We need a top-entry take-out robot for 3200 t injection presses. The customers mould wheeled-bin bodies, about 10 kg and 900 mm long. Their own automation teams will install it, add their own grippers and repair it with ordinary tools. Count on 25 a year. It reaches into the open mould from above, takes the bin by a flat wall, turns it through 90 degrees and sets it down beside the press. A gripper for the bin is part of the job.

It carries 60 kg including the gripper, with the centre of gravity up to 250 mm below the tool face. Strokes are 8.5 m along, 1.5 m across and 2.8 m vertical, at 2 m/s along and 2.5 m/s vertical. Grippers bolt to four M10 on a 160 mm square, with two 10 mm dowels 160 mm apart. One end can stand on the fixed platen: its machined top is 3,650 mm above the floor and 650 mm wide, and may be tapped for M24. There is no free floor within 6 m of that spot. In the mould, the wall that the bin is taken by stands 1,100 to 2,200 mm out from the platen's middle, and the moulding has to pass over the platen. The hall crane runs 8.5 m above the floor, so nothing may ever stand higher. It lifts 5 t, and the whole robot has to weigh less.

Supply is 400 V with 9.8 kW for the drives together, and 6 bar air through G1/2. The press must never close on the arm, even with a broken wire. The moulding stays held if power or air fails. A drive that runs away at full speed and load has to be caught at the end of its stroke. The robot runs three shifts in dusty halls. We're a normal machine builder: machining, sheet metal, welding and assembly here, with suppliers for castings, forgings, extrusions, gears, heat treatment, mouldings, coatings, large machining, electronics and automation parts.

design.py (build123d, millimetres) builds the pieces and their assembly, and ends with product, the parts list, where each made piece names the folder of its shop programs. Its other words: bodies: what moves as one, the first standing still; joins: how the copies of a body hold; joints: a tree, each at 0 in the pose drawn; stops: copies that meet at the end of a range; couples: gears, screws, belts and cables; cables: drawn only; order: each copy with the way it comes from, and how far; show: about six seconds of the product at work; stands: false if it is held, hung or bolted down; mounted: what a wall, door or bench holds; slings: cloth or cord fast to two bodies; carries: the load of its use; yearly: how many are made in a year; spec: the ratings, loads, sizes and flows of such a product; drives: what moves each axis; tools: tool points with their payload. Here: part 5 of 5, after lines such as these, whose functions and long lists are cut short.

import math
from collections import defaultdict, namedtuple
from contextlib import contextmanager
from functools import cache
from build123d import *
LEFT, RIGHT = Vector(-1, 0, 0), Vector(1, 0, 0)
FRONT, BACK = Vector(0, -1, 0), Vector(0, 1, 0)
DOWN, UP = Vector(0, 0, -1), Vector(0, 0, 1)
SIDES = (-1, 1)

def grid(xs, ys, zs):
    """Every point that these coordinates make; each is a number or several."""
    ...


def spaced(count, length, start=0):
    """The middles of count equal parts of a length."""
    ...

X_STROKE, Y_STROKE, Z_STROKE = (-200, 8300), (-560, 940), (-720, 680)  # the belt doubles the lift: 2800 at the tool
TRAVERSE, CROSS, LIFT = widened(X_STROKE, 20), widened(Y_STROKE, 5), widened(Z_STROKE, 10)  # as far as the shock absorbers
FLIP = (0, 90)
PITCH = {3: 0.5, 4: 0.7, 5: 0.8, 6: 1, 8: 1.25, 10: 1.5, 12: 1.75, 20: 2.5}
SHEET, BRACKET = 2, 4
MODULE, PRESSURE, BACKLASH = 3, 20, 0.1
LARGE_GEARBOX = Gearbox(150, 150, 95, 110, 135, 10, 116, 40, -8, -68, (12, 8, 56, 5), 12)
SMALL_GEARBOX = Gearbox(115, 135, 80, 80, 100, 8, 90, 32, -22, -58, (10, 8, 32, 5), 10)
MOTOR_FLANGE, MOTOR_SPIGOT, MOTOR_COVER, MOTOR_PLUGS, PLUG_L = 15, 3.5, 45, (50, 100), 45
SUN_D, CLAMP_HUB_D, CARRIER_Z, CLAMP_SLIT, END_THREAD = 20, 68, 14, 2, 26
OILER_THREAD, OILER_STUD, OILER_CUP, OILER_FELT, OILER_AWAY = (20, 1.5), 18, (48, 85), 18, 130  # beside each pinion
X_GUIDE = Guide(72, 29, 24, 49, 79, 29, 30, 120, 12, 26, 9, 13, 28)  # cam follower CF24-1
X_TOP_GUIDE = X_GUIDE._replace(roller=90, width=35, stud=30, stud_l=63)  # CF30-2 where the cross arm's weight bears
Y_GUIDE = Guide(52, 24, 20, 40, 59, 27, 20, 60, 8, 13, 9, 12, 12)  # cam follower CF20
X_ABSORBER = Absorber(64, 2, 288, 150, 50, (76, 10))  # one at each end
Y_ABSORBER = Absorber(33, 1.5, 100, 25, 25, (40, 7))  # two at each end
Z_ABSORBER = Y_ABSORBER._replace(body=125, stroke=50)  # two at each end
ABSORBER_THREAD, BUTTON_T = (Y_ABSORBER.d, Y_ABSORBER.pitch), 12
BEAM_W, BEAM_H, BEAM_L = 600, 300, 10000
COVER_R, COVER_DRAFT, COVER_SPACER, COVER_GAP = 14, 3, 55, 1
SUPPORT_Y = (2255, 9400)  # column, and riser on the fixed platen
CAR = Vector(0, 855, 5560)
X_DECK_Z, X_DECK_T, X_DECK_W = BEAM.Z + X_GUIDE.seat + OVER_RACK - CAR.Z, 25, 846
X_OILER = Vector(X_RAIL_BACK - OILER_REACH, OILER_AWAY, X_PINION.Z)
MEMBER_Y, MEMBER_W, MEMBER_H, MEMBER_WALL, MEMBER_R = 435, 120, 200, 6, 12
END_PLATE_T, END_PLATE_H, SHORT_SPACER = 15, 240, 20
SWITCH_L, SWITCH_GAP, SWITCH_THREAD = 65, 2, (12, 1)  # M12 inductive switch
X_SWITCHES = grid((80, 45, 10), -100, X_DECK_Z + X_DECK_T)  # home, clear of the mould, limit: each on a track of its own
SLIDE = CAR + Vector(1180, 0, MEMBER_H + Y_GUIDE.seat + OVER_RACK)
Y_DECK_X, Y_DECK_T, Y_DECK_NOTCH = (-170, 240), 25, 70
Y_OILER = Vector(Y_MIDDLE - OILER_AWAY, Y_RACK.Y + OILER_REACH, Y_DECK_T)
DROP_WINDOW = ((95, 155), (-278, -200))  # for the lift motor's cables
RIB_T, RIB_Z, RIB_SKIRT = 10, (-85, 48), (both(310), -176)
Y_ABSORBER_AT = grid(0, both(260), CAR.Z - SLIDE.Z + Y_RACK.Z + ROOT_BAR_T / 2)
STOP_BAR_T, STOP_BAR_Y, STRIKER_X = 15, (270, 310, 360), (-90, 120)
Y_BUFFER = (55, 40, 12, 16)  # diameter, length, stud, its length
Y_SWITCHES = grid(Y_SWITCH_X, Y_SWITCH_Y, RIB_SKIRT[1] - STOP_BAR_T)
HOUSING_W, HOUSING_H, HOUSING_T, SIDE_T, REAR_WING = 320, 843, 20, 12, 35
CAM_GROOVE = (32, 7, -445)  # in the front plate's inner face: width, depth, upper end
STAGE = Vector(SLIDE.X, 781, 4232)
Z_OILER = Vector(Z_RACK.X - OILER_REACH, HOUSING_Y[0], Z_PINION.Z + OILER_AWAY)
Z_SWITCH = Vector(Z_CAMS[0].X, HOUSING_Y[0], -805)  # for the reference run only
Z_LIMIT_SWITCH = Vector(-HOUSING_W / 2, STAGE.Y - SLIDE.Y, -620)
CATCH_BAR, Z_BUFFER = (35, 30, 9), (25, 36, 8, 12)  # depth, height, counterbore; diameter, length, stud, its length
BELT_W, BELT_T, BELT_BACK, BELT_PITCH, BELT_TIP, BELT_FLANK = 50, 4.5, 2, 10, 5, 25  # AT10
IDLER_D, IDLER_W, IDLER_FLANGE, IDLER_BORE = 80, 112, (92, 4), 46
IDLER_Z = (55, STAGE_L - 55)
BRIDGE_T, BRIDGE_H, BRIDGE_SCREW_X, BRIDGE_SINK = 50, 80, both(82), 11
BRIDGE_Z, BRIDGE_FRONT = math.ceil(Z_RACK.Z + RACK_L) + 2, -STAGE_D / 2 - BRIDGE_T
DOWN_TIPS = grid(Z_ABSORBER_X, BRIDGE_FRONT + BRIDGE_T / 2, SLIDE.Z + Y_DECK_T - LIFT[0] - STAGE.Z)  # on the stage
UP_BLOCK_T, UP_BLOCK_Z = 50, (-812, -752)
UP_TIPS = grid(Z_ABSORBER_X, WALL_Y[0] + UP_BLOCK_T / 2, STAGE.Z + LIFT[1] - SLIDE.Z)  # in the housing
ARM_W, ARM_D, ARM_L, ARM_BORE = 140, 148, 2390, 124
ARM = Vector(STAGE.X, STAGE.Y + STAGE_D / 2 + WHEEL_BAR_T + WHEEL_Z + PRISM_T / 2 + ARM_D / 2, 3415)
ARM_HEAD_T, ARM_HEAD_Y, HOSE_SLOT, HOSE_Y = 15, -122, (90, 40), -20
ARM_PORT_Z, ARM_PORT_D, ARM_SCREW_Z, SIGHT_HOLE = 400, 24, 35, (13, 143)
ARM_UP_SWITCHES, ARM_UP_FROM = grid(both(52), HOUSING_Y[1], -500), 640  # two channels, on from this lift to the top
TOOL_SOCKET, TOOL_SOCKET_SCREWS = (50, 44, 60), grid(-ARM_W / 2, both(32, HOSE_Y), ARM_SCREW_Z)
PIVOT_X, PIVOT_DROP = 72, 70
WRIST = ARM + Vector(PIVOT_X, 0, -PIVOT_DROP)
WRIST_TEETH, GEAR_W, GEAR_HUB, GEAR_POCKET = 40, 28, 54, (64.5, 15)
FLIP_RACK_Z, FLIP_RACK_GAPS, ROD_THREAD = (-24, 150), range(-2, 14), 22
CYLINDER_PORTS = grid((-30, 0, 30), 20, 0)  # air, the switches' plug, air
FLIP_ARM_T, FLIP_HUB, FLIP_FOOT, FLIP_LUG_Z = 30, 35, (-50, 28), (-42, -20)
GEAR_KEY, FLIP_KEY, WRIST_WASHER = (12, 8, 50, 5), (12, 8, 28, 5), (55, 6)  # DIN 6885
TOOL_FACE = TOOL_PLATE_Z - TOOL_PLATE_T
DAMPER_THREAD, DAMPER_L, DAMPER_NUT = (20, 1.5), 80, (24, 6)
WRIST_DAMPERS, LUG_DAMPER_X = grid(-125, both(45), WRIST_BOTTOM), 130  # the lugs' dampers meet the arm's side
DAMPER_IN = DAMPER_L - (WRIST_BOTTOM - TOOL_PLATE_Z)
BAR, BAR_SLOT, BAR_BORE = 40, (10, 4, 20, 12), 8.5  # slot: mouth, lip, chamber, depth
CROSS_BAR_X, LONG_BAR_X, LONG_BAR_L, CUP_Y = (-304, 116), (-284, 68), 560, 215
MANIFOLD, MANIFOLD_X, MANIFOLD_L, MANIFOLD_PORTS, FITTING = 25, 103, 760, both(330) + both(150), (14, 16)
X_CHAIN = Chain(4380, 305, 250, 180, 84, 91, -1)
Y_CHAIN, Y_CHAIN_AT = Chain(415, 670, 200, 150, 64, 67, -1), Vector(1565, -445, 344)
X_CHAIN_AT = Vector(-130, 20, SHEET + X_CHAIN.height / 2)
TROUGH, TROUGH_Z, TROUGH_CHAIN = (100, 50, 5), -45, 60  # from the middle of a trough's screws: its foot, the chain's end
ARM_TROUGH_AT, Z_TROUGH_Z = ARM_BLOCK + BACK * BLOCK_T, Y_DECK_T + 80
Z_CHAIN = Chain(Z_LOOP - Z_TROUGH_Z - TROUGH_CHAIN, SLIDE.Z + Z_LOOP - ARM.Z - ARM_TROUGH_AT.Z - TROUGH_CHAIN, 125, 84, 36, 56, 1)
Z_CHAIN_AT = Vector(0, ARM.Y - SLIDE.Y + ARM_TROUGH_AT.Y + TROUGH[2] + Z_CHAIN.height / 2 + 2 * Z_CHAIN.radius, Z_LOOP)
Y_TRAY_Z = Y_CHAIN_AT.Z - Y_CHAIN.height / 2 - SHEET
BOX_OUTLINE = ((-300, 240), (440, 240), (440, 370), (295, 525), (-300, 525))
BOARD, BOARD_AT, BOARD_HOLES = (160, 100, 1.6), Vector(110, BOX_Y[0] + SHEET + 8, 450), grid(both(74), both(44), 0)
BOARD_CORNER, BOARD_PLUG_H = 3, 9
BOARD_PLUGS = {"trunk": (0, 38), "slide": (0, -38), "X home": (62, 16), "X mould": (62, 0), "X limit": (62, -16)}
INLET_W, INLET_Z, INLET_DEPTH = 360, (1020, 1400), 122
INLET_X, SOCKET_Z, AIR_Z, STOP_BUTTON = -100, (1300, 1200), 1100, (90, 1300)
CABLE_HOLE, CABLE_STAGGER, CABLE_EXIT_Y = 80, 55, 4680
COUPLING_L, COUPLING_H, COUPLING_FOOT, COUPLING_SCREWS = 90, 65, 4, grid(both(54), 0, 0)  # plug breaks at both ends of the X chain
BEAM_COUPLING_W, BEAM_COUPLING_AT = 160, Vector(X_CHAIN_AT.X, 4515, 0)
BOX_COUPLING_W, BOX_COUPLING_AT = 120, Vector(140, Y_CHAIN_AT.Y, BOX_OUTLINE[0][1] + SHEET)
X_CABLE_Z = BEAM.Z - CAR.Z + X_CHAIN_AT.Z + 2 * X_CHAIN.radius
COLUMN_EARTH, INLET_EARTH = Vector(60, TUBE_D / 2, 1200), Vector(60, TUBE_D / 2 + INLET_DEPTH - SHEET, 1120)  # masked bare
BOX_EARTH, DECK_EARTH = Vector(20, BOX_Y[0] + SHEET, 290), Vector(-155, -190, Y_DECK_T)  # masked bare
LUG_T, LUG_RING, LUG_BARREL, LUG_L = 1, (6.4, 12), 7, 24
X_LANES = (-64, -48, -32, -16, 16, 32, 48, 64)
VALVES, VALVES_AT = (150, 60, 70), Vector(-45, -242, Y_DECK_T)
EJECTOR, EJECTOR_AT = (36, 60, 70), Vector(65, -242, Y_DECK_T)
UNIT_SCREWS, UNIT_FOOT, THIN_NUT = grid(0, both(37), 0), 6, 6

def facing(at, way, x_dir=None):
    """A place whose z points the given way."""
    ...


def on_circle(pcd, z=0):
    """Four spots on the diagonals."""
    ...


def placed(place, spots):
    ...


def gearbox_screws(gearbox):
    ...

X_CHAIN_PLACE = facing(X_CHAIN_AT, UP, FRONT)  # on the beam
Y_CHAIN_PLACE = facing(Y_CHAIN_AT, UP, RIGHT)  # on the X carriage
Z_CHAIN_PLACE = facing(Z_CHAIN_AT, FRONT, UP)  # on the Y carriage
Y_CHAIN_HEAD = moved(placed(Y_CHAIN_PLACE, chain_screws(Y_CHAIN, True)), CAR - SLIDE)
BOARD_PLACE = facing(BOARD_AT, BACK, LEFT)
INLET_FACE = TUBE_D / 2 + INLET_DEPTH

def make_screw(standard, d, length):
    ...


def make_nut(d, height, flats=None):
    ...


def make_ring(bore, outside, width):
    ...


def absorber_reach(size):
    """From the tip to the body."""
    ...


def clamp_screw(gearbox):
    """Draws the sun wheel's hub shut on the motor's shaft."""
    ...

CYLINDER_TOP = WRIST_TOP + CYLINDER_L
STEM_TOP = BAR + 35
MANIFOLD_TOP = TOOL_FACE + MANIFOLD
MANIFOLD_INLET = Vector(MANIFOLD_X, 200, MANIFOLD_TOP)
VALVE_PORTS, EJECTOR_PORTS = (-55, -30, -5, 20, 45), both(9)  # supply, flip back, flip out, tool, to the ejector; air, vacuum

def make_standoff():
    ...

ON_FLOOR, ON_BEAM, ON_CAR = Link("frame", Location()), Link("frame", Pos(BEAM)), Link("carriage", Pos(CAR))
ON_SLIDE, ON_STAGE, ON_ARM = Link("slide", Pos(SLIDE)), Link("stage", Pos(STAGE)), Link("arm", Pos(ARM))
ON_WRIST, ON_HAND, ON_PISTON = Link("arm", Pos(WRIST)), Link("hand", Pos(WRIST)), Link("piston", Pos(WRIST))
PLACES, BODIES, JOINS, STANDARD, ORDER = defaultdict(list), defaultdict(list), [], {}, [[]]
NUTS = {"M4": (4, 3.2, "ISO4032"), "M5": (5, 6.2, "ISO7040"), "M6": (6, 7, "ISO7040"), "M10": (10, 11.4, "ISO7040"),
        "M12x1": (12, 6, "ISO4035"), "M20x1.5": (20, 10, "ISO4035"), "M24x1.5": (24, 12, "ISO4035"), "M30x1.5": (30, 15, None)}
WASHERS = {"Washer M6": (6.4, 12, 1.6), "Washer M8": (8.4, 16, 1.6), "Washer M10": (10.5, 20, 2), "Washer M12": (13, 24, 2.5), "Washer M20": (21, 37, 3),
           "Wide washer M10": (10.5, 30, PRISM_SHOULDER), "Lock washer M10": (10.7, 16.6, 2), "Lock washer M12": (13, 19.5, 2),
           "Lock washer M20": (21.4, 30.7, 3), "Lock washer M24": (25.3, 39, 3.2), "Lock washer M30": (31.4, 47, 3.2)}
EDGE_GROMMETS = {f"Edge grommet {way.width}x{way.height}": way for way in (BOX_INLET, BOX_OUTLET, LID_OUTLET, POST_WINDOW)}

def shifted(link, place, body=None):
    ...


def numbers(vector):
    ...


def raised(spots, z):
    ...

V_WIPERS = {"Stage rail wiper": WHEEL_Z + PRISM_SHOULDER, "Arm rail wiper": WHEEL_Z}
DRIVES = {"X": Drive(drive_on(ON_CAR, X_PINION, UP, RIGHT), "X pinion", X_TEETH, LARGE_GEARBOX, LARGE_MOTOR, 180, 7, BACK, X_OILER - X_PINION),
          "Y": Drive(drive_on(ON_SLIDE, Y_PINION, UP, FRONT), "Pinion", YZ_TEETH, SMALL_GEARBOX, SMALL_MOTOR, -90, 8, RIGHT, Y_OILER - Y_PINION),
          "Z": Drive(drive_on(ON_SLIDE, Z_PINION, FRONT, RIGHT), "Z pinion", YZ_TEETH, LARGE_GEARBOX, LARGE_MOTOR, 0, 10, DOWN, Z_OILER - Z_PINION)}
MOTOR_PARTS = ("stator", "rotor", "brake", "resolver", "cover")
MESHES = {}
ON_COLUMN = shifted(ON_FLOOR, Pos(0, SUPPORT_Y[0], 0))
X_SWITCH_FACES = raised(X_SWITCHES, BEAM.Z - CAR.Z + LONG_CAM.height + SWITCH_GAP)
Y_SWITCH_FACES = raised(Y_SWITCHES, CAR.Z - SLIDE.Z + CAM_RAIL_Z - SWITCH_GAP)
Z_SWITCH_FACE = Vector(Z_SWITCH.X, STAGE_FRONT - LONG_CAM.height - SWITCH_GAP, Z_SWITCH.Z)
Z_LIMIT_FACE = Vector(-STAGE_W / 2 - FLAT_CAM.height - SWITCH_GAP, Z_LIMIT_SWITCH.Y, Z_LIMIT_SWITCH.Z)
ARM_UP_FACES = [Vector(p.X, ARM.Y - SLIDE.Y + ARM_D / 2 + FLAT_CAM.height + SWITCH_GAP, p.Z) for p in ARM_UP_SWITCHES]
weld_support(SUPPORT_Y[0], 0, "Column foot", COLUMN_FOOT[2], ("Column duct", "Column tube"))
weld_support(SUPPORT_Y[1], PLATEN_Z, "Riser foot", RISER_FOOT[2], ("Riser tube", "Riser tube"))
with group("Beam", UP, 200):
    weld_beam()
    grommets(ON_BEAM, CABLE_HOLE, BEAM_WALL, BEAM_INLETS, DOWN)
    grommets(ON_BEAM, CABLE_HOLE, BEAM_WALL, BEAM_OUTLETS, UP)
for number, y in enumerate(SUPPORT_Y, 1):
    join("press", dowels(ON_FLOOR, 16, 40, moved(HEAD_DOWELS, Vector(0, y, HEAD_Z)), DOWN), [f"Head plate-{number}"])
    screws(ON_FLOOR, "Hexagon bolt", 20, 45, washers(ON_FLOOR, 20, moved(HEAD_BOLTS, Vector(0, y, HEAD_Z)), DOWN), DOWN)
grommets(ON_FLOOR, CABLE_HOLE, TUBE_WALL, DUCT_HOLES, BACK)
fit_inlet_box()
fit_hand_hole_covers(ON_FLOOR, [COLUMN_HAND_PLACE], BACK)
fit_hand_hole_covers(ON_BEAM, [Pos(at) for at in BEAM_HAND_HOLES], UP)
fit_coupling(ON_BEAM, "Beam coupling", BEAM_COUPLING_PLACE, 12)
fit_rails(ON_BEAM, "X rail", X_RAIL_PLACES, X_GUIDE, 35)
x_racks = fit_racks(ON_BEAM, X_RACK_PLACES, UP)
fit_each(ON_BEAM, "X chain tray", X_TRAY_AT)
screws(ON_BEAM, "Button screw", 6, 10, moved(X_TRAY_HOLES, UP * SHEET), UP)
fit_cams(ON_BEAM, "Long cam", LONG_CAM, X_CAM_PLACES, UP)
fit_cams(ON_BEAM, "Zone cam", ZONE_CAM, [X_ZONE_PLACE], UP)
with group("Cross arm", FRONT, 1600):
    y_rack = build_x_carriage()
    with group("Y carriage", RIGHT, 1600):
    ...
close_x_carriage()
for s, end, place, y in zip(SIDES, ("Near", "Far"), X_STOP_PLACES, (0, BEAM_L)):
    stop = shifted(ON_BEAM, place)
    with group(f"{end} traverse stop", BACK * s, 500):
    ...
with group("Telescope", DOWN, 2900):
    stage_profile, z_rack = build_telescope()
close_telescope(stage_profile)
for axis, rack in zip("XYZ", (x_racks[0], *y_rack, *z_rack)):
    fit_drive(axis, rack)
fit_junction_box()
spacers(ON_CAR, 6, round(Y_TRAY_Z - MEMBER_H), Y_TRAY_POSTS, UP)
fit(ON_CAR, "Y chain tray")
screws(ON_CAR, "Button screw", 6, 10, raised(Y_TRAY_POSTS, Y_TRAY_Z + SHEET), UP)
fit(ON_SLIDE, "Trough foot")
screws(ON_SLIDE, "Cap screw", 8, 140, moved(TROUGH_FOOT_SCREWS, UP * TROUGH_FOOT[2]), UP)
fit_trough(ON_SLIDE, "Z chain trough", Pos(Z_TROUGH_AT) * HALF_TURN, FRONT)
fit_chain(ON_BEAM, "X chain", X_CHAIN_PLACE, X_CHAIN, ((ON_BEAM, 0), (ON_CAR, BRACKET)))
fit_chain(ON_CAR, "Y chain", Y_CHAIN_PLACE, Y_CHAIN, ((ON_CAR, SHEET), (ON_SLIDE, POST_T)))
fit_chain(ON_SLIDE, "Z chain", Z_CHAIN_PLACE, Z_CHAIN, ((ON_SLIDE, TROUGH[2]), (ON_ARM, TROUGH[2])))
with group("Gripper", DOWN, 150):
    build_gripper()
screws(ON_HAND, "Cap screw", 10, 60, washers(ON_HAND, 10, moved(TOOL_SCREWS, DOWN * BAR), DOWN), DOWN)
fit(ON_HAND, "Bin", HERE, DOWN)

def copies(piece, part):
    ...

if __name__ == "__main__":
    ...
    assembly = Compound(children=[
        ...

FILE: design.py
        *copies("Hexagon bolt M10x30", make_screw("ISO4017", 10, 30)),  # Hexagon bolt M10x30
        *copies("Hexagon bolt M20x45", make_screw("ISO4017", 20, 45)),  # Hexagon bolt M20x45
        *copies("Nut M4", make_nut(*NUTS["M4"][:2])),  # Nut M4
        *copies("Nut M5", make_nut(*NUTS["M5"][:2])),  # Nut M5
        *copies("Nut M6", make_nut(*NUTS["M6"][:2])),  # Nut M6
        *copies("Nut M10", make_nut(*NUTS["M10"][:2])),  # Nut M10
        *copies("Nut M12x1", make_nut(*NUTS["M12x1"][:2])),  # Nut M12x1
        *copies("Nut M20x1.5", make_nut(*NUTS["M20x1.5"][:2])),  # Nut M20x1.5
        *copies("Nut M24x1.5", make_nut(*NUTS["M24x1.5"][:2])),  # Nut M24x1.5
        *copies("Pan screw M3x6", make_screw("ISO7045", 3, 6)),  # Pan screw M3x6
        *copies("Standoff M3x10", make_standoff()),  # Standoff M3x10
        *copies("Washer M6", make_ring(*WASHERS["Washer M6"])),  # Washer M6
        *copies("Washer M8", make_ring(*WASHERS["Washer M8"])),  # Washer M8
        *copies("Washer M10", make_ring(*WASHERS["Washer M10"])),  # Washer M10
        *copies("Washer M12", make_ring(*WASHERS["Washer M12"])),  # Washer M12
        *copies("Washer M20", make_ring(*WASHERS["Washer M20"])),  # Washer M20
    ])

# ================================================================ the product
STEEL, TUBE_STEEL, SHEET_STEEL, C45 = "mild steel S235", "structural steel S355", "steel DC01", "steel C45"
PLATE_ALU, PROFILE_ALU, GEAR_STEEL = "aluminium 6061-T6", "aluminium 6063-T6", "case-hardening steel 16MnCr5"
GREY, WHITE, DARK, BLACK, SILVER, BRIGHT = "#c9c5b6 paint", "#e6e5df paint", "#34363a paint", "black paint", "aluminium", "steel"
MADE = (
    (TUBE_STEEL, GREY, "Column tube, Column duct, Riser tube, Near beam, Far beam"),
    (STEEL, GREY, "Column foot, Riser foot, Head plate, Gusset, Diaphragm, Beam pad, Rail pad, Rack pad, Stop pad"),
    (TUBE_STEEL, WHITE, "Near member, Far member, Saddle tie, End plate, Root bar"),
    (STEEL, WHITE, "X deck, X side deck, Deck web, X cheek, Saddle, Member foot, Member plug, Buffer bush, Near pad, Far pad"),
    (STEEL, DARK, "Y deck, Y cheek, Y rib, Stop bar"),
    (STEEL, BLACK, "Chain post, Chain shelf, Cam rail"),
    (STEEL, "blackened steel", "Long cam, Short cam, Flat cam, Belt clamp, Stop block"),
    (SHEET_STEEL, GREY, "Inlet box, X chain tray, Hand hole cover"),
    (SHEET_STEEL, WHITE, "Roller cover, Junction box, Junction lid, Stage hood, Belt guard"),
    (SHEET_STEEL, BLACK, "Y chain tray"),
    (SHEET_STEEL, "zinc steel", "Cam rail clip"),
    ("ABS", "#2b2d30 plastic", "Beam cap, End cover"),
    (C45, BRIGHT, "X rail, Y rail, Rack, Stage rail, Arm rail, Flip rack, Idler axle"),
    (C45, "blackened steel", "Pinion washer, Large pinion washer, Wrist washer"),
    ("alloy steel 42CrMo4", BRIGHT, "Wrist shaft"),
    (GEAR_STEEL, BRIGHT, "X pinion, Pinion, Z pinion, Wrist gear"),
    (PROFILE_ALU, WHITE, "Fairing"),
    (PROFILE_ALU, SILVER, "Stage profile, Arm profile, Cross bar, Long bar, Z chain trough, Arm chain trough"),
    (PLATE_ALU, WHITE, "Housing front, Housing side"),
    (PLATE_ALU, DARK, "Housing rear"),
    (PLATE_ALU, "black anodised aluminium", "Motor plate, Large motor plate, Housing sole"),
    (PLATE_ALU, SILVER, "Belt block, Stage plate, Wheel bar, Upper wheel bar, Catch bar, Idler, Idler spacer, Stop bridge, Absorber block"),
    (PLATE_ALU, SILVER, "Arm head, Trough foot, Wrist front, Wrist rear, Tool plate"),
    ("aluminium 5052-H32", SILVER, "Hatch cover"),
    ("aluminium 7075-T6", SILVER, "Flip arm"),
    ("phosphor bronze", "bronze", "Wear strip"),
    ("FR4", "green plastic", "Interface board"),
    (STEEL, "blackened steel", "Zone cam"),
)
PIECES = {name: {"folder": name.lower().replace(" ", "_"), "material": material, "finish": finish}
          for material, finish, names in MADE for name in names.split(", ")}
PIECES |= {name: {"bought": standard, "finish": "zinc steel"} for name, standard in STANDARD.items()}


def thread(d, start, end, male=False, pitch=None):
    return {"male": male, "d": d, "pitch": pitch or PITCH[d], "from": numbers(start), "to": numbers(end)}


def buy(piece, sold_as, material, finish, grams=None, threads=(), **more):
    PIECES[piece] = {"bought": sold_as, "material": material, "finish": finish, **more}
    if grams:
        PIECES[piece]["grams"] = grams
    if threads:
        PIECES[piece]["threads"] = list(threads)


O = Vector()
for piece, (d, pitch), spots, way, depth in (
        ("X deck", SWITCH_THREAD, X_SWITCHES, DOWN, X_DECK_T), ("X deck", OILER_THREAD, [X_OILER], DOWN, X_DECK_T),
        ("Y deck", OILER_THREAD, [Y_OILER], DOWN, Y_DECK_T), ("Y rib", ABSORBER_THREAD, Y_ABSORBER_AT, RIGHT, RIB_T),
        ("Stop bar", SWITCH_THREAD, Y_SWITCHES, UP, STOP_BAR_T),
        ("Housing front", SWITCH_THREAD, [Z_SWITCH], BACK, HOUSING_T - CAM_GROOVE[1]), ("Housing front", OILER_THREAD, [Z_OILER], BACK, HOUSING_T),
        ("Housing side", SWITCH_THREAD, grid(SIDE_T / 2, Z_LIMIT_SWITCH.Y, Z_LIMIT_SWITCH.Z), LEFT, SIDE_T),
        ("Housing rear", SWITCH_THREAD, ARM_UP_SWITCHES, FRONT, HOUSING_T),
        ("Stop bridge", ABSORBER_THREAD, raised(DOWN_TIPS, BRIDGE_Z), UP, BRIDGE_H),
        ("Absorber block", ABSORBER_THREAD, raised(UP_TIPS, UP_BLOCK_Z[0]), UP, UP_BLOCK_Z[1] - UP_BLOCK_Z[0]),
        ("Wrist front", DAMPER_THREAD, WRIST_DAMPERS[:1], UP, DAMPER_IN + 4), ("Wrist rear", DAMPER_THREAD, WRIST_DAMPERS[1:], UP, DAMPER_IN + 4),
        ("Flip arm", DAMPER_THREAD, grid(LUG_DAMPER_X, 0, FLIP_LUG_Z[0]), UP, FLIP_LUG_Z[1] - FLIP_LUG_Z[0])):
    PIECES[piece].setdefault("threads", []).extend(thread(d, at, at + way * depth, pitch=pitch) for at in spots)
for guide, code, grams in ((X_GUIDE, "24-1", 1120), (X_TOP_GUIDE, "30-2", 2220), (Y_GUIDE, "20", 460)):
    stud = [thread(guide.stud, UP * guide.stud_l, UP * (guide.stud_l / 2 - 0.5), True, 1.5)]
    buy(f"Cam follower {guide.roller}", f"cam follower CF{code}, sealed, roller {guide.roller}", "steel", BRIGHT, grams, stud)
    if guide != X_TOP_GUIDE:
        buy(f"Eccentric cam follower {guide.roller}", f"eccentric cam follower CFH{code}, sealed, roller {guide.roller}", "steel", BRIGHT, grams, stud)
buy("Nut M30x1.5", "thin nut ISO 8675 M30 x 1.5", "steel", "zinc steel", None, [thread(30, O, UP * NUTS["M30x1.5"][1], pitch=1.5)])
buy("V roller", "V-groove guide roller 48, double row, on a concentric bush", "steel", BRIGHT, 230)
buy("Eccentric V roller", "V-groove guide roller 48, double row, on an eccentric bush", "steel", BRIGHT, 230)
for axis, guide in zip("XY", (X_GUIDE, Y_GUIDE)):
    buy(f"{axis} wiper", f"oiled felt wiper in its holder, for a rail {guide.rail_h} thick", "PA6", "black plastic")
for piece in V_WIPERS:
    buy(piece, "oiled felt wiper in its holder, for a 90 degree prism", "PA6", "black plastic")
buy("Rack oiler", "single-point oil dispenser, 60 ml, with a felt that wipes the teeth, M20 x 1.5", "PA6", "#d9d4c0 plastic", 160,
    [thread(OILER_THREAD[0], O, DOWN * OILER_STUD, True, OILER_THREAD[1])])
for axis, size, joules, grams in (("X", X_ABSORBER, 3400, 5100), ("Y", Y_ABSORBER, 350, 450), ("Z", Z_ABSORBER, 700, 540)):
    body = DOWN * absorber_reach(size), DOWN * (absorber_reach(size) + size.body)
    buy(f"{axis} absorber", f"hydraulic safety shock absorber M{size.d} x {size.pitch}, stroke {size.stroke}, {joules} J", "steel", "blackened steel",
        grams, [thread(size.d, *body, True, size.pitch)])
    buy(f"Lock ring M{size.d}", f"lock ring M{size.d} x {size.pitch}", "steel", "blackened steel", None, [thread(size.d, O, UP * size.ring[1], pitch=size.pitch)])
for axis, kind, (d, length, m, stud_l) in (("Y", "stop with a polyurethane tyre on a steel core,", Y_BUFFER), ("Z", "polyurethane buffer", Z_BUFFER)):
    buy(f"{axis} buffer", f"{kind} {d} x {length} with an M{m} stud", "TPU", "black rubber", None, [thread(m, O, DOWN * stud_l, True)])
for length in (SHORT_SPACER, COVER_SPACER, INLET_DEPTH - SHEET, BOX_OUTLINE[0][1] - MEMBER_H, round(Y_TRAY_Z - MEMBER_H)):
    buy(f"Spacer M6x{length}", f"hexagon spacer M6 x {length}, male and female", "steel", "zinc steel", None,
        [thread(6, O, DOWN * 10, True), thread(6, UP * length, UP * (length - 16))])
for m in (10, 12, 20, 24, 30):
    buy(f"Lock washer M{m}", f"pair of wedge-lock washers DIN 25201 for M{m}", "steel", "zinc steel")
buy("Wide washer M10", "wide washer ISO 7093 for M10", "steel", "zinc steel")
for key in (LARGE_GEARBOX.key, SMALL_GEARBOX.key, GEAR_KEY, FLIP_KEY):
    buy("Key {}x{}x{}".format(*key), "parallel key DIN 6885 A {} x {} x {}".format(*key), "steel", BRIGHT)
for ring in ("inner", "outer"):
    PIECES[f"Bearing 6205 {ring} ring"] = {"bought": "BEARING 6205"}
    buy(f"Bearing 6008 {ring} ring", "ball bearing 6008-2RS", "steel", BRIGHT, 60 if ring == "inner" else 135)
buy("Shim 40x50x2", "support washer DIN 988 S 40 x 50 x 2", "steel", BRIGHT)
MOTORS = {"X": ("3.3 kW, 10.5 N m, 3000 rpm", 18, 17500), "Y": ("1.5 kW, 4.8 N m, 3000 rpm", 9, 8800), "Z": ("5 kW, 15 N m, 3200 rpm", 30, 20500)}
GEARBOXES = {LARGE_GEARBOX: (450, (9500, 5200, 2000)), SMALL_GEARBOX: (180, (4600, 2300, 1200))}  # N m; grams of case, output and input
for axis, drive in DRIVES.items():
    rating, brake, grams = MOTORS[axis]
    motor = f"brushless servo motor 400 V {rating}, with thermal protector, resolver and 24 V spring brake of {brake} N m"
    for part, share, finish in zip(MOTOR_PARTS, (0.61, 0.26, 0.09, 0.01, 0.03), (BLACK, BRIGHT, BRIGHT, BRIGHT, "#8b8e92 paint")):
        buy(f"{axis} motor {part}", motor, "steel", finish, round(grams * share))
    size, clamp = drive.gearbox, clamp_screw(drive.gearbox)
    torque, (case, output, sun) = GEARBOXES[size]
    gearbox = f"planetary gearbox {size.d}, {drive.ratio}:1, rated {torque} N m, backlash 5 arcmin"
    tapped = [thread(size.screw, p, p + UP * 20) for p in gearbox_screws(size)]
    tapped += [thread(drive.motor.screw, p, p + DOWN * 25) for p in on_circle(drive.motor.pcd, size.length)]
    buy(f"{axis} gearbox case", gearbox, "steel", BLACK, case, tapped)
    buy(f"{axis} gearbox output", gearbox, "steel", BRIGHT, output, [thread(size.end_screw, UP * size.end, UP * (size.end + END_THREAD))])
    buy(f"{axis} gearbox input", gearbox, "steel", BRIGHT, sun, [thread(6, clamp + FRONT * (clamp.Y + CLAMP_SLIT / 2), clamp + FRONT * 28)])
buy("Belt", "toothed belt AT10 x 50, open length, polyurethane with steel cords, rated 7 kN", "TPU", "#e0b020 rubber", 1800)
for axis, chain, span, grams in zip("XYZ", (X_CHAIN, Y_CHAIN, Z_CHAIN), (4.5, 2.5, 1.5), (18000, 4400, 2700)):
    buy(f"{axis} chain", f"cable chain {chain.width} x {chain.height}, radius {chain.radius}, self-supporting over {span} m, with end brackets and "
        "strain-relief combs", "PA6-GF30", "#4a4c50 plastic", grams, flexible=True)
for piece, lines in (("Beam coupling", "three motors, three resolvers, the trunk"), ("Box coupling", "two motors, two resolvers")):
    buy(piece, f"heavy-duty modular plug and socket, 690 V 40 A, for {lines} and air, with leading earth contact", "aluminium", "#8b8e92 paint", 900)
FLIP_CYLINDER = "compact air cylinder ISO 21287, 100 x 100, 10 bar, rear ports, rod end M12, with piloted check valves and two reed switches"
buy("Cylinder barrel", FLIP_CYLINDER, "aluminium", SILVER, 2600)
buy("Cylinder piston", FLIP_CYLINDER, "steel", BRIGHT, 850, [thread(12, O, DOWN * ROD_THREAD, True)])
buy("Damper", "hydraulic shock absorber M20 x 1.5, 50 J, with integral stop", "steel", "blackened steel", 130,
    [thread(DAMPER_THREAD[0], DOWN * DAMPER_L, DOWN * 4, True, DAMPER_THREAD[1])])
buy("Damper nut", "lock nut M20 x 1.5", "steel", "blackened steel", None, [thread(DAMPER_THREAD[0], O, UP * DAMPER_NUT[1], pitch=DAMPER_THREAD[1])])
buy("Inductive switch", "inductive proximity switch M12, 24 V PNP, 4 mm, with M12 plug", "brass", "nickel", 30, [thread(12, O, UP * (SWITCH_L - 12), True, 1)])
buy("Valve terminal", "valve terminal 24 V, G1/4: a 5/3 valve with flow controls, a 3/2 valve, a dump valve for both, and an input module", "aluminium", "#3b6ea5 paint", 1100)
buy("Vacuum ejector", "compact vacuum ejector 24 V, 110 l/min, with its own self-holding vacuum valve, a blow-off valve, a non-return valve to the cups "
    "and a vacuum switch", "PA6", "black plastic", 280)
buy("Vacuum manifold", "vacuum distributor rail with five push-in fittings", "aluminium", SILVER, 900)
buy("Slot nut", "slot nut M6 for a 10 mm slot", "steel", "zinc steel", None, [thread(6, O, DOWN * 7)])
buy("Suction cup", "bellows suction cup 80 on a sprung stem M12 x 1", "aluminium", "black rubber", 290, [thread(12, UP * (BAR + 18), UP * 20, True, 1)])
buy("Tool socket", "tool connector, 10 poles 24 V and a self-sealing air coupling, in a surface housing", "aluminium", "#8b8e92 paint", 190)
buy("Inlet socket", "heavy-duty modular socket size 16B, 690 V 40 A, with leading earth contact, in a bulkhead housing", "aluminium", "#8b8e92 paint", 260)
buy("Stop button", "emergency stop button 22 mm, 24 V, two break contacts", "PA6", "red plastic", 70, [thread(22, O, DOWN * 16, True, 1.5)])
buy("Filter regulator", "filter regulator G1/2, 10 bar, with lockable shut-off and exhaust, on a bulkhead fitting", "aluminium", "#8b8e92 paint", 800,
    [thread(20.955, UP * 85, UP * 71, pitch=1.814), thread(22, O, DOWN * 16, True, 1.5)])
for piece in [name for name in PLACES if name.startswith("Grommet")]:
    buy(piece, "cable grommet for a hole of {} in a wall of {}".format(*piece.split()[1].split("x")), "rubber EPDM", "black rubber")
for piece, opening in EDGE_GROMMETS.items():
    buy(piece, f"edge grommet strip for a wall of {opening.wall}, cut to length", "rubber EPDM", "black rubber")
buy("Cable lug", "ring cable lug for M6 and 6 mm2, tinned", "copper", "nickel")
buy("Gearbox plug", "ribbed blanking plug 12", "LDPE", "black plastic")
buy("Panel nut", "panel nut M22 x 1.5", "brass", "nickel", None, [thread(22, O, UP * THIN_NUT, pitch=1.5)])
buy("Bin", "wheeled bin body, the press's moulding", "HDPE", "#f2b705 plastic", 9500, prop=True)


def slide(name, on, moves, at, axis, stroke):
    return {"name": name, "type": "slide", "on": on, "moves": moves, "at": numbers(at), "axis": numbers(axis), "range": list(stroke)}


def hinge(name, on, moves, place, **more):
    """About the z of a place."""
    axis = placed(place, [UP])[0] - place.position
    return {"name": name, "type": "hinge", "on": on, "moves": moves, "at": numbers(place.position), "axis": numbers(axis), **more}


BELT_CORDS = IDLER_D / 2 + BELT_T - BELT_BACK  # the radius at which the cords run round an idler
FLIP_RATIO = -math.radians(WRIST_TEETH * MODULE / 2)  # the rack goes down as the tool swings up
JOINTS = [slide("traverse", "frame", "carriage", CAR, BACK, TRAVERSE),
          slide("cross", "carriage", "slide", SLIDE, RIGHT, CROSS),
          slide("lift", "slide", "stage", STAGE, UP, LIFT),
          slide("telescope", "stage", "arm", ARM, UP, LIFT),
          hinge("flip", "arm", "hand", facing(WRIST, FRONT), range=list(FLIP)),
          slide("piston", "arm", "piston", WRIST + LEFT * PIVOT_X, UP, (round(FLIP[1] * FLIP_RATIO, 2), 0))]
COUPLES = [{"follows": "piston", "drive": "flip", "ratio": FLIP_RATIO, "between": ["Flip rack-1", "Wrist gear-1"]},
           # The belt's front run is clamped to the housing, so its rear run and the arm move twice as far as the stage.
           {"follows": "lower idler", "drive": "lift", "between": ["Belt clamp-1", "Idler-1"], "belt": "Belt-1", "ratio": math.degrees(1 / BELT_CORDS)},
           {"follows": "upper idler", "drive": "lower idler", "between": ["Idler-2", "Idler-1"], "belt": "Belt-2"},
           {"follows": "telescope", "drive": "upper idler", "between": ["Idler-2", "Belt clamp-2"], "belt": "Belt-1"}]
for name, z in zip(("lower idler", "upper idler"), IDLER_Z):
    JOINTS.append(hinge(name, "stage", name, facing(STAGE + UP * z, RIGHT)))
for (axis, drive), joint in zip(DRIVES.items(), ("traverse", "cross", "lift")):
    for part in ("pinion", "rotor"):
        JOINTS.append(hinge(f"{axis} {part}", drive.link.body, f"{axis} {part}", drive.link.place))
    along = placed(drive.link.place.inverse(), [drive.link.place.position + drive.travel])[0].Y
    COUPLES.append({"follows": f"{axis} pinion", "drive": joint, "ratio": -along * math.degrees(2 / (drive.teeth * MODULE)), "between": list(MESHES[axis])})
    COUPLES.append({"follows": f"{axis} rotor", "drive": f"{axis} pinion", "ratio": drive.ratio, "unit": True,
                    "between": [f"{axis} gearbox input-1", f"{axis} gearbox output-1"]})

# ---------------------------------------------------------------- cables and hoses
def via(link, *corners, radius=0):
    return [(link.body, placed(link.place, [Vector(p)])[0], radius) for p in corners]


def via_chain(link, carrier, place, chain, lane):
    """Along a chain that stands on a link, to its end on the carrier."""
    fixed, moving, r = shifted(link, place), shifted(link, place, carrier.body), chain.radius
    return via(fixed, (-chain.fixed, lane, 0)) + via(moving, (r, lane, 0), (r, lane, 2 * r), radius=r) + via(moving, (-chain.moving, lane, 2 * r))


def cable(d, finish, corners):
    """Each corner is rounded at 3.3 diameters, unless it has a radius of its own."""
    ways = [(b[1] - a[1]).normalized() for a, b in zip(corners, corners[1:])]
    through = [(*corners[0][:2], ways[0])]
    for (body, at, radius), before, after in zip(corners[1:], ways, ways[1:]):
        reach = (radius or 3.3 * d) * math.tan(math.radians(before.get_angle(after)) / 2)
        through += [(body, at - before * reach, before), (body, at + after * reach, after)]
    through.append((*corners[-1][:2], ways[-1]))
    through = [b for a, b in zip([None] + through, through) if not a or (a[1] - b[1]).length > 0.5]
    return {"d": d, "finish": finish, "through": [[body, numbers(at), numbers(way)] for body, at, way in through]}


def to_beam_coupling(lane, z, aside=0):
    """From the inlet box at a height, up the column and along the beam."""
    side, x = (1 if lane > 0 else -1), INLET_X + lane
    start = INLET_X + (lane - side * CABLE_HOLE / 2) * (z != AIR_Z) + aside
    rise, leave, low = SUPPORT_Y[0] + side * CABLE_STAGGER, CABLE_EXIT_Y + side * CABLE_STAGGER, 70 - BEAM_H
    return (via(ON_FLOOR, (start, SUPPORT_Y[0] + INLET_FACE - 20 - 4 * (z == AIR_Z), z), (start, rise, z), (x, rise, z + 500))
            + via(ON_BEAM, (x, rise, low), (X_CHAIN_AT.X + lane, leave, low),
                  *grid(X_CHAIN_AT.X + lane, (leave, BEAM_COUPLING_AT.Y + COUPLING_L / 2), X_CHAIN_AT.Z)))


def through_x_chain(lane, y):
    """From the beam's coupling into the junction box, as far as y."""
    return (via(ON_BEAM, (X_CHAIN_AT.X + lane, BEAM_COUPLING_AT.Y - COUPLING_L / 2, X_CHAIN_AT.Z))
            + via_chain(ON_BEAM, ON_CAR, X_CHAIN_PLACE, X_CHAIN, lane)[:-1] + via(ON_CAR, (X_CHAIN_AT.X + lane, y, X_CABLE_Z)))


def box_coupling(side, lane):
    """Into the junction box's coupling (-1) or out of it (1)."""
    xs = [BOX_COUPLING_AT.X + side * (COUPLING_L / 2 + lead) for lead in (0, 40)[::side]]
    return via(ON_CAR, *grid(xs, Y_CHAIN_AT.Y + lane, BOX_COUPLING_AT.Z + X_CHAIN_AT.Z))


def through_y_chain(lane):
    """From the junction box's outlet to beyond the chain's moving end."""
    y = Y_CHAIN_AT.Y + lane
    return (via(ON_CAR, (BOX_OUTLINE[1][0] - 100, y, Y_CHAIN_AT.Z)) + via_chain(ON_CAR, ON_SLIDE, Y_CHAIN_PLACE, Y_CHAIN, lane)[:-1]
            + via(ON_SLIDE, (DROP_X, y, Y_CHAIN_HEAD[0].Z + Y_CHAIN.height / 2)))


def to_y_carriage(d, finish, x_lane, z, y_lane, rest):
    """Three lengths, so that each chain's can be changed by itself."""
    return [cable(d, finish, to_beam_coupling(x_lane, z)),
            cable(d, finish, through_x_chain(x_lane, Y_CHAIN_AT.Y + y_lane) + box_coupling(-1, y_lane)),
            cable(d, finish, box_coupling(1, y_lane) + through_y_chain(y_lane) + rest)]


def to_x_carriage(d, finish, lane, z, y, rest, aside=0):
    return [cable(d, finish, to_beam_coupling(lane, z, aside)), cable(d, finish, through_x_chain(lane, y) + rest)]

def to_motor(axis, plug, lead=70):
    """Into the power socket (0) or the resolver socket (1)."""
    drive = DRIVES[axis]
    stator, end = shifted(drive.link, Pos(0, 0, drive.gearbox.length) * Rot(0, 0, drive.plugs)), drive.motor.side / 2 + PLUG_L
    return via(stator, (end + lead, 0, MOTOR_PLUGS[plug]), (end, 0, MOTOR_PLUGS[plug]))


def board_plug(name, lead):
    return via(shifted(ON_CAR, BOARD_PLACE), (*BOARD_PLUGS[name], BOARD[2] + BOARD_PLUG_H), (*BOARD_PLUGS[name], lead))


def into_arm(k, z, aside=0):
    """From over the valves round the deck's window, through the Z chain and down inside the arm to a height."""
    x, y, lane = deck_lane(k), 220 + 12 * k, Z_LANES[k]
    chain_y = ARM_TROUGH_AT.Y + TROUGH[2] + Z_CHAIN.height / 2
    return (via(ON_SLIDE, (x, -100, DECK_RUN), (x, y, DECK_RUN), (lane, y, DECK_RUN), (lane, Z_CHAIN_AT.Y, DECK_RUN + 75))
            + via_chain(ON_SLIDE, ON_ARM, Z_CHAIN_PLACE, Z_CHAIN, -lane)
            + via(ON_ARM, (lane, chain_y, ARM_L + 120), (lane, HOSE_Y, ARM_L + 50), (lane, HOSE_Y + aside, z)))


def deck_lane(k):
    return 170 + 12 * k


def to_cylinder(k, port):
    at = CYLINDER_PORTS[port] + UP * (CYLINDER_TOP - PIVOT_DROP + FITTING[1])
    return into_arm(k, at.Z + 160) + via(ON_ARM, at + UP * 60, at)


def to_tool_socket(k, aside):
    socket = grid(-ARM_W / 2 - TOOL_SOCKET[0] / 2, HOSE_Y + aside, (ARM_PORT_Z, ARM_SCREW_Z + TOOL_SOCKET[2] / 2))
    return into_arm(k, ARM_PORT_Z, aside) + via(ON_ARM, *socket)


def over_valves(k, x, y, top, rise):
    """From the top of the valve terminal or the ejector to a lane of the deck."""
    return via(ON_SLIDE, (x, y, top), *grid((x, deck_lane(k)), y, top + rise))


def valve_port(at, x, rise):
    return via(ON_SLIDE, *grid(at.X + x, at.Y, (FITTING_Z, FITTING_Z + rise)))


def to_drop_window(k):
    """From one of the input module's sockets, on the valve terminal's front, to under the deck."""
    x, y = VALVES_AT.X + 65 - 18 * k, DROP_WINDOW[1][0] + 18 + 8 * k
    front, drop = VALVES_AT.Y - VALVES[1] / 2, DROP_WINDOW[0][1] - 12
    return via(ON_SLIDE, (x, front, 80), *grid((x, drop), front - 22 - 6 * k, 80), *grid(drop, y, (35, -60)))


def behind_housing(k, face, way, z):
    """Past the housing's right side, at a height, to a switch."""
    x = HOUSING_W / 2 + REAR_WING + 12 + 8 * k
    return to_drop_window(k) + via(ON_SLIDE, (x, -190, -140), (x, 250, z), face + way * (SWITCH_L + 45 + 8 * k), face + way * SWITCH_L)


def round_z_motor(y):
    """Over the valves, down through the deck, and in a slack loop under the lift's gearbox."""
    return (via(ON_SLIDE, *grid((DROP_X, 125), y, OVER_VALVES), (125, y, -120))
            + via(ON_SLIDE, (-125, y - 10, -230), (-125, y - 10, -570), (205, y - 10, -510), radius=90))


def from_lug(link, at, way, along, lead, under=0):
    """under: how many lugs lie under this one."""
    axis = at + way * (LUG_BARREL / 2 + (under + 0.5) * LUG_T)
    return via(link, axis + along * LUG_L, axis + along * (LUG_L + lead))


POWER, SIGNAL, HOSE, EARTH = "black rubber", "#2f3236 rubber", "#2b5fb0 plastic", "#7fae2b plastic"
X_EARTH_LANE, Y_EARTH_LANE = 40, -36
Y_LANES = [18 * (k - 2.5) for k in range(6)]
DROP_X, DECK_RUN, OVER_VALVES, FITTING_Z = -360, 45, 155, Y_DECK_T + VALVES[2] + FITTING[1]
POWER_Z, SIGNAL_Z = SOCKET_Z
Z_LANES, VALVES_TOP = spaced(6, 75, -37.5), Y_DECK_T + VALVES[2]
# Supply from the cabinet, which holds the main switch and the fuses:
#   400 V, 25 A -> 560 V DC link -> X drive (20 A peak), Y drive (10 A peak), Z drive (18 A peak); 24 V DC, 5 A -> brakes, board.
# The safety relay cuts the three drives, the brakes' release and a second 24 V rail, which alone feeds the flip, tool and dump valves.
# The first rail stays on, with the sensors and the ejector, so that the moulding doesn't fall.
# Earth: upper inlet socket -> column -> inlet box, and -> junction box -> Y deck, 6 mm2 green and yellow; each motor by its own cable.
# X, Y, Z motor and its 24 V brake (1 A): drive output and brake relay, upper inlet socket, shielded cable 4 G 2.5 + 2 x 1 (Y: 4 G 1.5 + 2 x 1).
# X, Y, Z resolver: the drive's feedback input, lower inlet socket, shielded cable 4 x 2 x 0.25 with the thermal protector's pair.
# Stop button: two break contacts in the safety relay's inputs, lower inlet socket, cable 4 x 0.75.
# Interface board: both 24 V rails, each with its fuse, five outputs and thirteen inputs of the controller, lower inlet socket, trunk 25 x 0.5.
# X home, mould and limit switch: board plugs J3 to J5, cables 3 x 0.34. Valve terminal: board plug J2, cable 18 x 0.34; it feeds the two flip coils,
# the tool valve, the dump valve and the ejector's vacuum and blow-off coils (0.1 A each), and gathers the two Y switches, the Z home and limit switch,
# the two arm-up switches, the vacuum switch, the cylinder's two reed switches and the tool socket, each by its own cable.
# The press may close only while both arm-up switches are on, or the mould switch is on: it sees the zone cam, far from the mould,
# so that a broken wire holds the press open. A limit switch stops its drive before the absorbers.
# Air, 6 bar from the plant: filter regulator -> valve terminal -> dump valve -> both ends of the flip cylinder and the tool socket;
# and, never switched off, -> ejector -> manifold -> four cups.
# Without power the ejector's vacuum valve stays as it was; without air its non-return valve keeps the vacuum in the cups.
CABLES = [
    *to_x_carriage(13, POWER, X_LANES[0], POWER_Z, -150, to_motor("X", 0, 200)),
    *to_x_carriage(8, SIGNAL, X_LANES[4], SIGNAL_Z, -150, to_motor("X", 1, 150)),
    *to_x_carriage(12, SIGNAL, X_LANES[7], SIGNAL_Z, -440, via(ON_CAR, (X_CHAIN_AT.X + X_LANES[7], -420, 486)) + board_plug("trunk", 90)[::-1]),
    *[cable(5, SIGNAL, board_plug(name, 110) + via(ON_CAR, *grid(-76 + 8 * k, (-400, face.Y), X_CABLE_Z + 35), face + UP * 400, face + UP * SWITCH_L))
      for k, (name, face) in enumerate(zip(("X home", "X mould", "X limit"), X_SWITCH_FACES))],
    *to_y_carriage(12, POWER, X_LANES[2], POWER_Z, Y_LANES[3], via(ON_SLIDE, (DROP_X, -200, 200), (-200, -90, 70), (-200, 330, 70)) + to_motor("Y", 0, 95)),
    *to_y_carriage(8, SIGNAL, X_LANES[6], SIGNAL_Z, Y_LANES[0], via(ON_SLIDE, (DROP_X, -230, 230), (-200, -90, 84), (-200, 310, 84)) + to_motor("Y", 1, 95)),
    *to_y_carriage(13, POWER, X_LANES[1], POWER_Z, Y_LANES[4], round_z_motor(-215) + to_motor("Z", 0, 70)),
    *to_y_carriage(8, SIGNAL, X_LANES[5], SIGNAL_Z, Y_LANES[1], round_z_motor(-265) + to_motor("Z", 1, 60)),
    *to_y_carriage(12, HOSE, X_LANES[3], AIR_Z, Y_LANES[2],
                   via(ON_SLIDE, (DROP_X, VALVES_AT.Y, OVER_VALVES)) + valve_port(VALVES_AT, VALVE_PORTS[0], OVER_VALVES - FITTING_Z)[::-1]),
    cable(10, SIGNAL, board_plug("slide", Y_CHAIN_AT.Y + Y_LANES[5] - BOARD_AT.Y) + through_y_chain(Y_LANES[5])
          + via(ON_SLIDE, *grid((DROP_X, VALVES_AT.X - VALVES[0] / 2), VALVES_AT.Y + 15, 75))),
    *[cable(5, SIGNAL, behind_housing(k, face, DOWN, -290)) for k, face in enumerate(Y_SWITCH_FACES)],
    *[cable(5, SIGNAL, behind_housing(k, face, BACK, face.Z)) for k, face in enumerate(ARM_UP_FACES, 2)],
    cable(5, SIGNAL, to_drop_window(4) + via(ON_SLIDE, *grid(143, -209, (-150, -700)), (143, -285, Z_SWITCH.Z),
                                             Z_SWITCH_FACE + FRONT * 105, Z_SWITCH_FACE + FRONT * SWITCH_L)),
    cable(5, SIGNAL, to_drop_window(5) + via(ON_SLIDE, *grid(135, -209, (-150, -490)), (70, -209, -560))
          + via(ON_SLIDE, *grid((70, -115), -209, -780), radius=80)
          + via(ON_SLIDE, (-115, -209, -590), (-225, -209, Z_LIMIT_FACE.Z), Z_LIMIT_FACE + LEFT * 99, Z_LIMIT_FACE + LEFT * SWITCH_L)),
    cable(6, SIGNAL, via(ON_SLIDE, *grid((VALVES_AT.X + VALVES[0] / 2, EJECTOR_AT.X - EJECTOR[0] / 2), VALVES_AT.Y, 60))),
    cable(8, HOSE, valve_port(VALVES_AT, VALVE_PORTS[4], 30) + valve_port(EJECTOR_AT, EJECTOR_PORTS[0], 30)[::-1]),
    cable(7, SIGNAL, over_valves(0, 18, VALVES_AT.Y + 13, VALVES_TOP, 35) + to_tool_socket(0, -4.5)),
    cable(8, HOSE, over_valves(1, VALVES_AT.X + VALVE_PORTS[3], VALVES_AT.Y, FITTING_Z, 58) + to_tool_socket(1, 4.5)),
    cable(8, HOSE, over_valves(2, VALVES_AT.X + VALVE_PORTS[2], VALVES_AT.Y, FITTING_Z, 70) + to_cylinder(2, 0)),
    cable(5, SIGNAL, over_valves(3, 18, VALVES_AT.Y - 12, VALVES_TOP, 35) + to_cylinder(3, 1)),
    cable(8, HOSE, over_valves(4, VALVES_AT.X + VALVE_PORTS[1], VALVES_AT.Y, FITTING_Z, 82) + to_cylinder(4, 2)),
    cable(10, POWER, over_valves(5, EJECTOR_AT.X + EJECTOR_PORTS[1], VALVES_AT.Y, FITTING_Z, 44) + into_arm(5, ARM_PORT_Z)
          + via(ON_ARM, *grid(110, HOSE_Y, (ARM_PORT_Z, 200)), (100, 130, 140)) + via(ON_HAND, MANIFOLD_INLET + UP * 90, MANIFOLD_INLET + UP * FITTING[1])),
    *[cable(8, POWER, via(ON_HAND, *grid(MANIFOLD_X, s * port, (MANIFOLD_TOP + FITTING[1], -20)), *grid(x, s * CUP_Y, (-20, TOOL_FACE - 2 * BAR + STEM_TOP))))
      for s in SIDES for port, x in zip(MANIFOLD_PORTS[1::2], LONG_BAR_X)],
    cable(7, SIGNAL, via(ON_FLOOR, *grid(STOP_BUTTON[0], [SUPPORT_Y[0] + INLET_FACE - y for y in (40, 80)], STOP_BUTTON[1]),
                         *grid(INLET_X + 36, [SUPPORT_Y[0] + INLET_FACE - y for y in (80, 20)], SIGNAL_Z))),
    cable(5, EARTH, from_lug(ON_COLUMN, COLUMN_EARTH, BACK, LEFT, 50) + via(ON_COLUMN, *grid(INLET_X + 36, (INLET_FACE - 70, INLET_FACE - 20), POWER_Z))),
    cable(5, EARTH, from_lug(ON_COLUMN, COLUMN_EARTH, BACK, RIGHT, 40, 1) + from_lug(ON_COLUMN, INLET_EARTH, FRONT, RIGHT, 40)[::-1]),
    *to_x_carriage(5, EARTH, X_EARTH_LANE, POWER_Z, -470,
                   via(ON_CAR, (X_CHAIN_AT.X + X_EARTH_LANE, -470, BOX_EARTH.Z)) + from_lug(ON_CAR, BOX_EARTH, BACK, LEFT, 40)[::-1], 24),
    cable(5, EARTH, from_lug(ON_CAR, BOX_EARTH, BACK, RIGHT, 180, 1) + through_y_chain(Y_EARTH_LANE)
          + via(ON_SLIDE, *grid((DROP_X, DECK_EARTH.X), DECK_EARTH.Y - 72, 72)) + from_lug(ON_SLIDE, DECK_EARTH, UP, FRONT, 72 - LUG_L)[::-1]),
]

product = {
    "name": "Take-out robot",
    "yearly": 25,
    "pieces": PIECES,
    "bodies": dict(BODIES),
    "joins": JOINS,
    "joints": JOINTS,
    "couples": COUPLES,
    "stops": [{"joint": joint, "at": at, "between": between} for joint, at, between in (
        ("traverse", TRAVERSE[0], ["X deck-1", "X absorber-1"]), ("traverse", TRAVERSE[1], ["X deck-1", "X absorber-2"]),
        ("cross", CROSS[0], ["Root bar-1", "Y absorber-1"]), ("cross", CROSS[1], ["End plate-1", "Y absorber-3"]),
        ("lift", LIFT[0], ["Y deck-1", "Z absorber-3"]), ("lift", LIFT[1], ["Stage plate-1", "Z absorber-1"]),
        ("flip", FLIP[0], ["Tool plate-1", "Damper-1"]), ("flip", FLIP[1], ["Arm profile-1", "Damper-3"]))],
    "drives": [
        {"joint": "traverse", "by": ["X motor stator-1", "X motor rotor-1"], "rated": 1550, "peak": 4400, "speed": 2000, "brake": True},
        {"joint": "cross", "by": ["Y motor stator-1", "Y motor rotor-1"], "rated": 970, "peak": 2840, "speed": 1470, "brake": True},
        {"joint": "lift", "by": ["Z motor stator-1", "Z motor rotor-1"], "rated": 3800, "peak": 6300, "speed": 1250, "brake": True},
        {"joint": "flip", "by": ["Cylinder barrel-1", "Cylinder piston-1"], "rated": 240, "peak": 270, "speed": 60}],
    "tools": [{"on": "Tool plate-1", "at": numbers(WRIST + Vector(-PIVOT_X, 0, TOOL_FACE)), "payload_kg": 60}],
    "carries": [{"on": ["Tool plate-1"], "newtons": 590}],
    "slings": [["X chain-1", "frame", "carriage"], ["Y chain-1", "carriage", "slide"], ["Z chain-1", "slide", "arm"]],
    "order": ORDER[0],
    "show": [{"move": {"lift": Z_STROKE[1]}, "seconds": 0.8},
             {"move": {"traverse": 5200, "cross": 500}, "seconds": 2.6},
             {"move": {"flip": 90}, "seconds": 1},
             {"move": {"lift": -650}, "seconds": 1.2},
             {"move": {"cross": -300}, "seconds": 0.6},
             {"move": {"lift": Z_STROKE[1]}, "seconds": 1.2},
             {"move": {"traverse": 0, "cross": 0, "flip": 0}, "seconds": 2.6},
             {"move": {"lift": 0}, "seconds": 0.6}],
    "stands": False,
    "mounted": ["Column foot-1", "Riser foot-1"],  # on the floor, and on the press's fixed platen
    "cables": CABLES,
    "spec": {"grams": 3620000,
             "volts": 400, "watts": 9800,
             "mates": [["Filter regulator-1", "G1/2"]]},
}
